**Hand-over after customer visit: M.2 NVMe to E1.S adapter**

The customer runs storage servers and test racks. The new servers have only E1.S bays, but the drives in stock are M.2 NVMe. They want an adapter that lets one M.2 drive work in one E1.S bay. With their resellers, we expect 10,000 a year.

- **Drives:** M-key, 22 mm wide, card 0.8 mm thick, 30, 42, 60 or 80 mm long and up to 0.15 mm over. Half-round 3.5 mm screw notch at the free end. Chips up to 1.5 mm high on both faces.
- **Bay:** SFF-TA-1006 outline, 31.5 mm wide and 111.49 mm long including the tab. SFF-TA-1002 1C card edge: 1.57 ± 0.13 mm thick, 56 contacts at 0.6 mm pitch. The tab is 18.2 mm wide, 7.2 mm long and centred 4.6 mm off the middle.
- **Mounting:** open slots, or the customer's carrier in 15 and 25 mm bays. The carrier's four M2 screws lie 13.4 mm either side of the middle. From the far end they are at 2.2 and 98.2 mm on the tab's side, and at 3.3 and 102.1 mm on the other.
- **Thickness:** at most 8 mm with drive and fixings, and at most 2.1 mm of that below the card edge's lower face.
- **Mass:** under 20 g without the drive. In open slots only the host connector holds it.
- **Power:** the bay gives 12 V; the drive takes up to 3 A at 3.3 V ± 5%. Adapters go in live, with at most 5 µF on the 12 V.
- **Signals:** four PCIe lanes, 85 ohms ± 10%. Presence, reset, clock request and power disable must work.
- **Air:** up to 45 °C, at least 1 l/s along the adapter.
- **Handling:** out of an open slot without tools. Drives are changed on the bench with one small cross-head screwdriver. Technicians want to see that the drive has power.

We are an electronics assembler with placement, reflow and test lines. Our suppliers cover sheet metal, mouldings, castings, springs, cables, bare boards, turned and milled parts, plating, fasteners and catalogue components.

## Design

**What the drive and the bay ask for**

1. **Power and heat.** The drive takes 3 A × 3.3 V = 9.9 W. With about 1.5 W of conversion loss (estimate), the bay supplies about 11.5 W, or 11.5 / 12 = 0.96 A. An air flow of 1 l/s carries about 1.1 W per °C, so it warms by about 10 °C, to 55 °C.

2. **A bare card, with no tray.** The bay wants a 1.57 mm card edge, so one FR-4 board of that thickness can be edge, structure and wiring together. I considered an aluminium tray under it. At 1 mm thick and stopping short of the tab, it adds 104.29 × 31.5 × 1 mm³ × 0.0027 g/mm³ = 8.9 g, which takes the 14.5 g adapter to 23.4 g, over the 20 g limit.

**Fitting a 22 mm drive and a converter on a 31.5 mm card**

3. **The drive lies off centre.** Centred, it leaves 4.75 mm on each side, and the converter's inductor is 6.6 × 7.2 mm. Putting the converter under the drive fails on height. A 3 mm inductor and 1.5 mm chips lift the drive card 4.5 mm, and the stack becomes 0.6 + 1.57 + 4.5 + 0.8 + 1.5 = 8.97 mm. Under the board, 3 mm exceeds the 2.1 mm allowed. So the drive's middle is 4.3 mm off the board's, away from the tab's side. Its edge stays 0.45 mm inside the board, and a strip 9.05 mm wide is free for the converter.

4. **The drive seats 90.3 mm from the far end.** The longest drive then ends 10.3 mm from that end. Behind the socket housing, 10.2 mm remain before the tab for the lanes to spread.

5. **A tall M-key socket, 4.2 mm high.** Its slot floor is 2.45 mm above the board, so 1.5 mm chips clear the board by 0.95 mm. Its two pegs differ, 0.9 and 1.4 mm, and so do their holes, 1.1 and 1.6 mm. The socket cannot go on backwards. Nine contacts share the supply: 3 / 9 = 0.33 A each, against a rating of 0.5 A.

**12 V in, 3.3 V out, plugged in live**

6. **A switching converter.** A linear regulator would burn (12 − 3.3) × 3 = 26 W. A 3 A buck chip at 1.1 MHz with a 3.3 µH inductor does the job. A divider of 100 and 22.1 kilohms on its 0.6 V reference sets 0.6 × (1 + 100 / 22.1) = 3.31 V.

7. **The input.** It carries 3.3 + 0.1 µF behind a 2 A slow fuse. With 4.7 µF in place of the 3.3, the usual +10% would make 4.8 × 1.1 = 5.3 µF, over the 5 µF allowed. There is no hot-swap controller. I estimate that a live insertion rings to 28 V at worst, against 38 V for the chip and 50 V for the capacitors.

8. **Control and lamp.** A transistor on the chip's enable pin obeys power disable. A side-shining LED on the 3.3 V sits in the free strip, 1.2 mm from the far end, and faces the technician. Beside the converter, 63.5 mm from that end, a neighbour or the carrier could hide it. The price is a longer 3.3 V trace.

**Four lanes and a keyed edge**

9. **Four copper layers.** Transmit pairs run on top and receive pairs underneath, each over its own ground plane. Two layers would leave no face for an unbroken plane. No chip lies in the lanes.

10. **The edge sets the order of contact.** Ground fingers start 0.8 mm behind the tip, signals 1.2 mm and presence 1.5 mm. Ground therefore makes first and presence last. A 30° bevel, 0.6 mm long on both faces, opens the host's contacts and ends 0.2 mm before the first copper. The off-centre tab keys the card.

**One post for four drive lengths**

11. **A loose post, moved by the user.** Four soldered posts would be simpler to use. But a post 2.45 mm high under a longer drive stands where that drive's chips may hang, with only 0.95 mm free below them. So the board has four 3.2 mm holes, 30, 42, 60 and 80 mm from the drive's seat, and one post is packed with it.

12. **The post's shape.** It is brass C360. The body is 5 mm across and 2.45 mm high, level with the slot floor. A 3 mm pilot drops into the board's hole. It is 1.3 mm long, so it stays short of the underside even on a 1.44 mm board, and the screw pulls the body down tight. A 2.8 mm spigot stands in the drive's notch with 0.35 mm all round. An overlong drive (0.15 mm) and the pilot's play (0.1 mm) use 0.25 mm of that.

13. **Two equal M2 × 2 screws.** One comes from below and one clamps the drive. Their tips stay 0.69 mm apart on the thinnest board; 2.5 mm screws would collide. The upper screw's 5 mm head laps the notch's rim by 0.75 mm. At 0.15 N·m the lower screw pulls 0.15 / (0.2 × 0.002) = 375 N. The pilot's 0.5 mm wall has 3.9 mm² of section, so it sees about 95 MPa in tension. The screw itself is weaker: its 1.1 mm deep recess leaves about 0.8 mm² of thread core under the head, and 375 / 0.8 = 470 MPa is too much for C10C. Before release it needs a stronger steel or a shallower recess. Friction at a mean radius of 2 mm holds 0.2 × 375 × 2 = 150 N·mm, more than the 100 N·mm put on the drive's screw.

14. **Carrier holes.** Four 2.2 mm holes sit on the carrier's pattern. Only ground copper lies within 5.5 mm circles around them, so a screw head cannot short anything.

**Making 10,000 a year**

- **Board:** etched, pressed, drilled, plated, masked in black, gilded and routed. The router leaves 0.8 mm radii where the tab meets the board. The fingers get hard gold for repeated plugging, then the bevel is cut.
- **Board parts:** all on the top face, so one reflow pass is enough. Three framed fiducials guide placement.
- **Post:** turned, knurled and tapped on the end of a bar in one set-up, parted off, then tumbled. Neither end face is a seat, so the parting mark does no harm.
- **Bought:** socket with its contacts and hold-down tabs; screws with a nylon locking patch; regulator, inductor, fuse, transistor, lamp, resistors and capacitors.

**From bare panel to a drive in the bay**

1. Print paste, keeping the fingers clean. Place the small parts, the inductor, then the socket on its pegs.
2. Reflow, inspect and separate the boards.
3. Apply 12 V, check 3.3 V under load and a four-lane link.
4. Run both screws into the post and bag it with the board.
5. The user screws the post into the chosen hole from below, plugs the drive in tilted by about 20°, presses it flat and fits the upper screw.

**The brief, line by line**

- Four drive lengths, up to 0.15 mm over: the four lengths are met. The overlong drive is to be tested: only 0.1 mm is left at the spigot, and a drive that backs out as it swings down may need a push home.
- Chips of 1.5 mm on both faces: met, 0.95 mm clear below.
- Bay outline, card edge and carrier holes: met at nominal sizes. The board is 111.49 × 31.5 mm, the tab 18.2 × 7.2 × 1.57 mm and 4.6 mm off the middle, with 2 × 28 contacts at 0.6 mm. The holes lie 13.4 mm either side, at 2.2 and 98.2 mm and at 3.3 and 102.1 mm. The board order must carry the ± 0.13 mm on thickness.
- Thickness 8 mm: met, 0.6 + 1.57 + 2.45 + 0.8 + 1.5 = 6.92 mm.
- At most 2.1 mm below: met, 0.6 mm.
- Under 20 g: met, 14.5 g with post and screws.
- 3.3 V ± 5% at 3 A: 3.31 V by the divider; to be tested under load.
- At most 5 µF: met, as 3.4 µF nominal and the usual +10% make 3.4 × 1.1 = 3.7 µF. The regulator's input ripple, which is larger than with 4.7 µF, is to be tested.
- Live insertion: to be tested.
- Lanes at 85 ohms and the four control signals: to be tested.
- 45 °C air: to be tested. I estimate 94 °C in the board under the regulator, and 130 °C at its junction, of the 150 °C allowed. The socket's own limit is 80 °C, and it begins about 9 mm from the regulator's middle, so the test measures there too. If it gets hotter than that, the converter must move along the strip, away from the socket.
- No tools at the slot, one screwdriver on the bench: met, with 7.8 mm of board to grip beyond the longest drive's post and the same cross recess in both screws.
- Sign of power: to be tested in the bay. The lamp shines off the far end, towards the technician. Whether the carrier's front leaves it in sight is still to be checked. It shows power, not activity.

Trade-offs I accept:

- The adapter is too thick for a 5.9 mm thin-device bay.
- The drive stands 0.45 mm inside the board's edge, and the socket 0.5 mm. Guides that lap the top face by more than 0.45 mm need the carrier. This stays open until the customer tells us how far the guides of the open slots lap.
- In an open slot, only connector friction holds the adapter.
- The input has no voltage clamp. It must get one if live insertion rings past the chip's 38 V.
- The management bus, auxiliary supply and locate lamp are not connected.
- The post is a small loose part that can be lost.

design.py (build123d, millimetres) builds the pieces and their assembly, and ends with product, the parts list, where each made piece names the folder of its shop programs. Its other words: bodies: what moves as one, the first standing still; joins: how the copies of a body hold; order: each copy with the way it comes from, and how far; show: about six seconds of the product at work; beside: lies by the product; yearly: how many are made in a year; spec: the ratings, loads, sizes and flows of such a product; tools: tool points with their payload.

FILE: design.py
"""M.2 NVMe to E1.S adapter: a four-layer card with a 1C edge and an M-key socket."""

from math import radians, tan

from build123d import *


# Board: x runs from its far end to the tab, y = 0 is its middle
LENGTH, WIDTH = 111.49, 31.5
THICK = 1.57  # 1C card edge, SFF-TA-1002
TAB_LENGTH, TAB_WIDTH, TAB_Y, TAB_RADIUS = 7.2, 18.2, -4.6, 0.8  # the 1C card edge; it lies off centre, which keys it
BEVEL, BEVEL_ANGLE = 0.6, 30
SHOULDER = LENGTH - TAB_LENGTH
FINGERS, FINGER_PITCH, FINGER_WIDTH = 28, 0.6, 0.38  # on each face of the 1C card edge, SFF-TA-1002
FINGER_HEEL, GROUND_TOE, SIGNAL_TOE = 3.2, 0.8, 1.2  # behind the tab's tip
PRESENCE_TOE = 1.5
CORNER_HOLE, CORNER_RING, CORNER_Y = 2.2, 3.7, 13.4
CORNER_ROOM = 5.5  # only ground lies under a carrier's M2 screw head
CORNER_HOLES = [(3.3, CORNER_Y), (102.1, CORNER_Y), (2.2, -CORNER_Y), (98.2, -CORNER_Y)]
FIDUCIALS, FIDUCIAL_FRAME, PLAIN_FIDUCIAL = [(4.2, 9), (102, 9.8), (105.3, -10.9)], 2.6, (4.2, -9.7)
PLACES = {"L1": (72.8, -11.2),
          "F1": (90.7, -13.5), "U1": (78.6, -10.9), "C1": (78.4, -8.4), "C2": (79.2, -13.7),  # fuse and converter
          "C3": (76.9, -13.6),  # the bypass, at the chip's supply pin
          "Q1": (82.3, -9.2), "R2": (82.3, -10.9), "R3": (82.3, -12), "R4": (82.3, -13.8),  # power disable and feedback
          "C7": (67.1, -8), "C5": (67.1, -9.7), "C6": (67.1, -11.4), "R1": (63.5, -8), "D1": (1.2, -8)}  # output and lamp, which shines off the far end

# Drive: PCIe M.2, key M, sizes 2230 to 2280
SEAT_X, DRIVE_Y = 90.3, 4.3  # the middle of the card's edge when it is home
DRIVE_LENGTHS, CARD_THICK = (30, 42, 60, 80), 0.8
DRIVE_HOLE, DRIVE_RING = 3.2, 5.1
DRIVE_HOLES = [(SEAT_X - length, DRIVE_Y) for length in DRIVE_LENGTHS]

# Socket: PCIe M.2, key M; its origin lies on the board, under the card's edge
SOCKET_WIDTH, SOCKET_FRONT, SOCKET_REAR, ROOF_FRONT = 21.9, -3.5, 3.8, -1.7
SOCKET_HEIGHT, NOSE_RADIUS = 4.2, 1.2  # this height takes double-sided drives
SLOT_WIDTH, SLOT_FLOOR, SLOT_ROOF, ROOF_CHAMFER = 20.15, 2.45, 3.35, 0.4  # M.2 slot
ENTRY_ANGLE, ENTRY_PIVOT = 20, -1.9  # the tilted card dips behind this edge of the floor
KEY_WIDTH, KEY_LENGTH, KEY_Y, KEY_PINS = 1.1, 3.4, -6.125, range(59, 67)  # M.2 key M
PEG_X, PEG_LENGTH, PEG_PLAY = -1.75, 0.6, 0.2
PEGS = [(10, 0.9), (-10, 1.4)]  # y and diameter
PIN_PITCH, PIN_1_Y, CONTACT_WIDTH, STRIP = 0.5, 9.25, 0.2, 0.15  # M.2 contacts
PIN_Y = {pin: PIN_1_Y - (pin - 1) * PIN_PITCH / 2 for pin in range(1, 76) if pin not in KEY_PINS}
UPPER_Y = [y for pin, y in PIN_Y.items() if pin % 2]
LOWER_Y = [y for pin, y in PIN_Y.items() if not pin % 2]
FRONT_TOE, REAR_TOE = -4.7, 4.2
UPPER_CREST, LOWER_CREST, CONTACT_GAP = -1.1, -2, 0.4  # the gap is less than the card, so both rows press on it
UPPER_ARM, LOWER_ARM, ARM_RAMP, FLEX_ROOM, CONTACT_TIP = 3.65, 2.25, 1, 0.3, 0.3
HOLD_X, HOLD_LENGTH, HOLD_THICK = 2.75, 2.1, 0.2
HOLD_FOOT, HOLD_HEIGHT = 1, 2.5
HOLD_PLACES = [Location((HOLD_X, side * SOCKET_WIDTH / 2, 0), (0, 0, turn)) for side, turn in ((1, 0), (-1, 180))]

# Fixing kit, packed loose: one screw holds the post in the chosen drive hole from below, the other clamps the drive on it
POST_DIAMETER, POST_CHAMFER, EDGE_BREAK = 5, 0.2, 0.1  # it stands within the drive hole's ring
PILOT, PILOT_LENGTH = 3, 1.3  # in the drive hole, and shorter than the thinnest board
NOTCH_SPIGOT, NOTCH_SPIGOT_LENGTH = 2.8, 0.6  # in the M.2 card's notch of 3.5, with room for a card 0.15 too long
POST_TOP = SLOT_FLOOR + NOTCH_SPIGOT_LENGTH
SCREW, SCREW_PITCH, SCREW_LENGTH = 2, 0.4, 2  # M2; fitted, the two tips stay 0.8 apart
HEAD_DIAMETER, HEAD_HEIGHT, HEAD_RADIUS = 5, 0.6, 0.2  # M.2 wafer head, 0.75 over the notch's rim; an E1.S card may have 2.1 under its board
CROSS_LENGTH, CROSS_FOOT, CROSS_WIDTH, CROSS_DEPTH = 2.2, 0.6, 0.45, 1.1
KIT_X = -28

STANDING = (Align.CENTER, Align.CENTER, Align.MIN)
HANGING = (Align.CENTER, Align.CENTER, Align.MAX)


def make_board():
    with BuildPart() as board:
        with BuildSketch() as outline:
            Rectangle(SHOULDER, WIDTH, align=(Align.MIN, Align.CENTER))
            with Locations((SHOULDER, TAB_Y)):
                Rectangle(TAB_LENGTH, TAB_WIDTH, align=(Align.MIN, Align.CENTER))
            fillet([corner for corner in outline.vertices() if abs(corner.Y) < WIDTH / 2], TAB_RADIUS)
        extrude(amount=THICK)
        drop = BEVEL * tan(radians(BEVEL_ANGLE))
        with BuildSketch(Plane.XZ):  # lead-in on both faces of the tab
            Polygon((LENGTH - BEVEL, 0), (LENGTH, 0), (LENGTH, drop), align=None)
            Polygon((LENGTH, THICK - drop), (LENGTH, THICK), (LENGTH - BEVEL, THICK), align=None)
        extrude(amount=WIDTH, both=True, mode=Mode.SUBTRACT)
        with Locations(*DRIVE_HOLES):
            Hole(DRIVE_HOLE / 2)
        with Locations(*CORNER_HOLES):
            Hole(CORNER_HOLE / 2)
        for y, diameter in PEGS:
            with Locations((SEAT_X + PEG_X, DRIVE_Y + y)):
                Hole((diameter + PEG_PLAY) / 2)
    return board.part


def make_socket():
    """The housing of the bought socket."""
    tab = hold_down()
    with BuildPart() as housing:
        with BuildSketch(Plane.XZ) as side:
            with Locations((SOCKET_FRONT, 0)):
                Rectangle(SOCKET_REAR - SOCKET_FRONT, SOCKET_HEIGHT, align=Align.MIN)
            fillet(side.vertices().group_by(Axis.X)[0].sort_by(Axis.Y)[-1], NOSE_RADIUS)
        extrude(amount=SOCKET_WIDTH / 2, both=True)
        with BuildSketch(Plane.XZ):  # card slot, open above its front ledge
            dip = SLOT_FLOOR + ENTRY_PIVOT * tan(radians(ENTRY_ANGLE))
            Polygon((SOCKET_FRONT, SLOT_FLOOR), (ENTRY_PIVOT, SLOT_FLOOR), (0, dip), (0, SLOT_ROOF), (ROOF_FRONT + ROOF_CHAMFER, SLOT_ROOF),
                    (ROOF_FRONT, SLOT_ROOF + ROOF_CHAMFER), (ROOF_FRONT, SOCKET_HEIGHT), (SOCKET_FRONT, SOCKET_HEIGHT), align=None)
        extrude(amount=SLOT_WIDTH / 2, both=True, mode=Mode.SUBTRACT)
        with BuildSketch():  # key rib
            with Locations(((KEY_WIDTH - KEY_LENGTH) / 2, KEY_Y)):
                SlotOverall(KEY_LENGTH + KEY_WIDTH, KEY_WIDTH)
        extrude(amount=SLOT_ROOF + ROOF_CHAMFER)
        with BuildSketch(*[Plane.XZ.offset(-y) for y in UPPER_Y]):  # grooves of the upper contacts
            leg, bed, top = SOCKET_REAR - STRIP, UPPER_ARM - STRIP / 2, UPPER_ARM + FLEX_ROOM
            Polygon((ROOF_FRONT, SLOT_ROOF), (0, SLOT_ROOF), (0, bed), (leg, bed), (leg, 0), (SOCKET_REAR, 0), (SOCKET_REAR, top), (ROOF_FRONT, top), align=None)
        extrude(amount=CONTACT_WIDTH / 2, both=True, mode=Mode.SUBTRACT)
        with BuildSketch(*[Plane.XZ.offset(-y) for y in LOWER_Y]):  # grooves of the lower contacts
            leg, bed = SOCKET_FRONT + STRIP, LOWER_ARM - FLEX_ROOM
            Polygon((SOCKET_FRONT, 0), (leg, 0), (leg, bed), (0, bed), (0, SLOT_FLOOR), (SOCKET_FRONT, SLOT_FLOOR), align=None)
        extrude(amount=CONTACT_WIDTH / 2, both=True, mode=Mode.SUBTRACT)
        with Locations(*HOLD_PLACES):
            add(tab, mode=Mode.SUBTRACT)
        for y, diameter in PEGS:
            with Locations((PEG_X, y)):
                Cylinder(diameter / 2, PEG_LENGTH, align=HANGING)
    return housing.part


def contact(toe, leg, arm, crest, way):
    """A strip from its solder tail, up its leg and along its arm to the crest; way is 1 if it presses upward."""
    touch = (SLOT_FLOOR + SLOT_ROOF) / 2 - way * (CONTACT_GAP + STRIP) / 2
    with BuildPart() as strip:
        with BuildSketch(Plane.XZ):
            with BuildLine():
                Polyline((toe, STRIP / 2), (leg, STRIP / 2), (leg, arm), (crest - way * ARM_RAMP, arm), (crest, touch),
                         (crest + way * CONTACT_TIP, touch - way * STRIP))
                offset(amount=STRIP / 2)
            make_face()
        extrude(amount=CONTACT_WIDTH / 2, both=True)
    return strip.part


def hold_down():
    with BuildPart() as tab:
        with BuildSketch(Plane.YZ):
            Rectangle(HOLD_THICK, HOLD_HEIGHT, align=(Align.MAX, Align.MIN))
            Rectangle(HOLD_FOOT, HOLD_THICK, align=(Align.MAX, Align.MIN))
        extrude(amount=HOLD_LENGTH / 2, both=True)
    return tab.part


def make_socket_contacts():
    """The metal of the bought socket: 34 upper contacts, 33 lower contacts and two hold-down tabs."""
    upper = contact(REAR_TOE, SOCKET_REAR - STRIP / 2, UPPER_ARM, UPPER_CREST, -1)
    lower = contact(FRONT_TOE, SOCKET_FRONT + STRIP / 2, LOWER_ARM, LOWER_CREST, 1)
    tab = hold_down()
    with BuildPart() as metal:
        with Locations(*[(0, y) for y in UPPER_Y]):
            add(upper)
        with Locations(*[(0, y) for y in LOWER_Y]):
            add(lower)
        with Locations(*HOLD_PLACES):
            add(tab)
    return metal.part


def make_post():
    """z = 0 bears on the board; the knurled body is as high as the slot's floor, so the drive lies level."""
    with BuildPart() as post:
        Cylinder(POST_DIAMETER / 2, SLOT_FLOOR, align=STANDING)
        Cylinder(PILOT / 2, PILOT_LENGTH, align=HANGING)
        rims = post.edges().filter_by(GeomType.CIRCLE)
        chamfer([*rims.group_by(SortBy.RADIUS)[-1], rims.sort_by(Axis.Z)[0]], EDGE_BREAK)
        with Locations((0, 0, SLOT_FLOOR)):
            Cylinder(NOTCH_SPIGOT / 2, NOTCH_SPIGOT_LENGTH, align=STANDING)
        chamfer(post.edges().sort_by(Axis.Z)[-1], POST_CHAMFER)
        Hole(SCREW / 2)
    return post.part


def make_screw():
    with BuildPart() as screw:
        Cylinder(HEAD_DIAMETER / 2, HEAD_HEIGHT, align=STANDING)
        fillet(screw.edges().sort_by(Axis.Z)[-1], HEAD_RADIUS)
        Cylinder(SCREW / 2, SCREW_LENGTH, align=HANGING)
        with BuildSketch(Plane.XZ, Plane.YZ):  # cross recess
            floor = HEAD_HEIGHT - CROSS_DEPTH
            Polygon((-CROSS_FOOT / 2, floor), (CROSS_FOOT / 2, floor), (CROSS_LENGTH / 2, HEAD_HEIGHT), (-CROSS_LENGTH / 2, HEAD_HEIGHT), align=None)
        extrude(amount=CROSS_WIDTH / 2, both=True, mode=Mode.SUBTRACT)
    return screw.part


if __name__ == "__main__":
    seat = Location((SEAT_X, DRIVE_Y, THICK))
    kit = Location((KIT_X, 0, HEAD_HEIGHT + THICK))  # it stands on the lower screw's head, with room for board and card
    screw = make_screw()
    assembly = Compound(children=[
        Location() * make_board(),  # Board-1
        seat * make_socket(),  # Socket-1
        seat * make_socket_contacts(),  # Socket contacts-1
        kit * make_post(),  # Post-1
        kit * Location((0, 0, -THICK), (180, 0, 0)) * screw,  # Screw-1
        kit * Location((0, 0, SLOT_FLOOR + CARD_THICK)) * screw,  # Screw-2
    ])

SOCKET = "M.2 socket, key M, 67 pins, 4.2 high, 0.5 A 50 V"

product = {
    "name": "M.2 NVMe to E1.S adapter",
    "yearly": 10000,
    "pieces": {
        "Board": {"folder": "board", "material": "FR4", "finish": "black plastic"},  # black solder mask, with immersion gold on rings and pads
        "Socket": {"bought": SOCKET, "material": "LCP V0", "finish": "#3a3b44 plastic", "grams": 0.7},
        "Socket contacts": {"bought": SOCKET, "material": "phosphor bronze", "finish": "gold", "grams": 0.2},  # its two hold-down tabs are tinned stainless steel
        "Post": {"folder": "post", "material": "brass C360", "finish": "brass"},
        "Screw": {"bought": "M.2 wafer-head screw M2x2, head 5 x 0.6, cross recess PH0, nylon locking patch", "material": "cold-heading steel C10C", "finish": "nickel", "grams": 0.13,
                  "threads": [{"male": True, "d": SCREW, "pitch": SCREW_PITCH, "from": [0, 0, 0], "to": [0, 0, -SCREW_LENGTH]}]},
    },
    "bodies": {"card": ["Board-1", "Socket-1", "Socket contacts-1"]},
    "joins": [["Socket contacts-1", "Board-1", "solder"]],
    "order": [
        {"put": ["Board-1"]},
        {"put": ["Socket-1", "Socket contacts-1"], "from": [0, 0, 1], "travel": 10},  # one bought unit, soldered in the same pass as the board's parts
        # The kit is run together for packing; in use the post goes on the board first, then the lower screw, the drive and the upper screw
        {"put": ["Screw-1"], "from": [0, 0, 1], "travel": 10},
        {"put": ["Post-1"], "from": [0, 0, 1], "travel": 10},
        {"put": ["Screw-2"], "from": [0, 0, 1], "travel": 10},
    ],
    "show": [{"light": False, "seconds": 1}, {"light": True, "seconds": 5}],
    "beside": ["Post-1", "Screw-1", "Screw-2"],
    "spec": {
        "size": [LENGTH, WIDTH, THICK + SOCKET_HEIGHT],  # as sold; 6.4 high with the post fitted, 6.9 with a drive
        # E1.S: the bare card's outline, edge and underside; socket and drive stand higher than the 5.9 device, so it takes an open slot, or a carrier in a bay of 15 or 25
        # Of the sideband it has presence, reset, clock request and power disable; SMBus, 3.3 V aux and the locate lamp stay open
        "mates": [["Board-1", "E1.S"], ["Board-1", "SFF-TA-1002 1C edge"], ["Socket-1", "M.2 key M socket"], ["Post-1", "M2"]],
        "swap": {"pull": [-1, 0, 0], "grip": "Board-1", "tools": False},  # no latch of its own: the host connector holds it, or a carrier on the corner holes
        "air": {"in": [-1, 0, 0], "watts": 11.5, "rise": 15},  # an open card in the host's air; 10 W are the drive's and 1.5 W the converter's
        "volts": 12, "watts": 11.5, "grams": 14.5,  # 3 g are the board's copper
    },
}
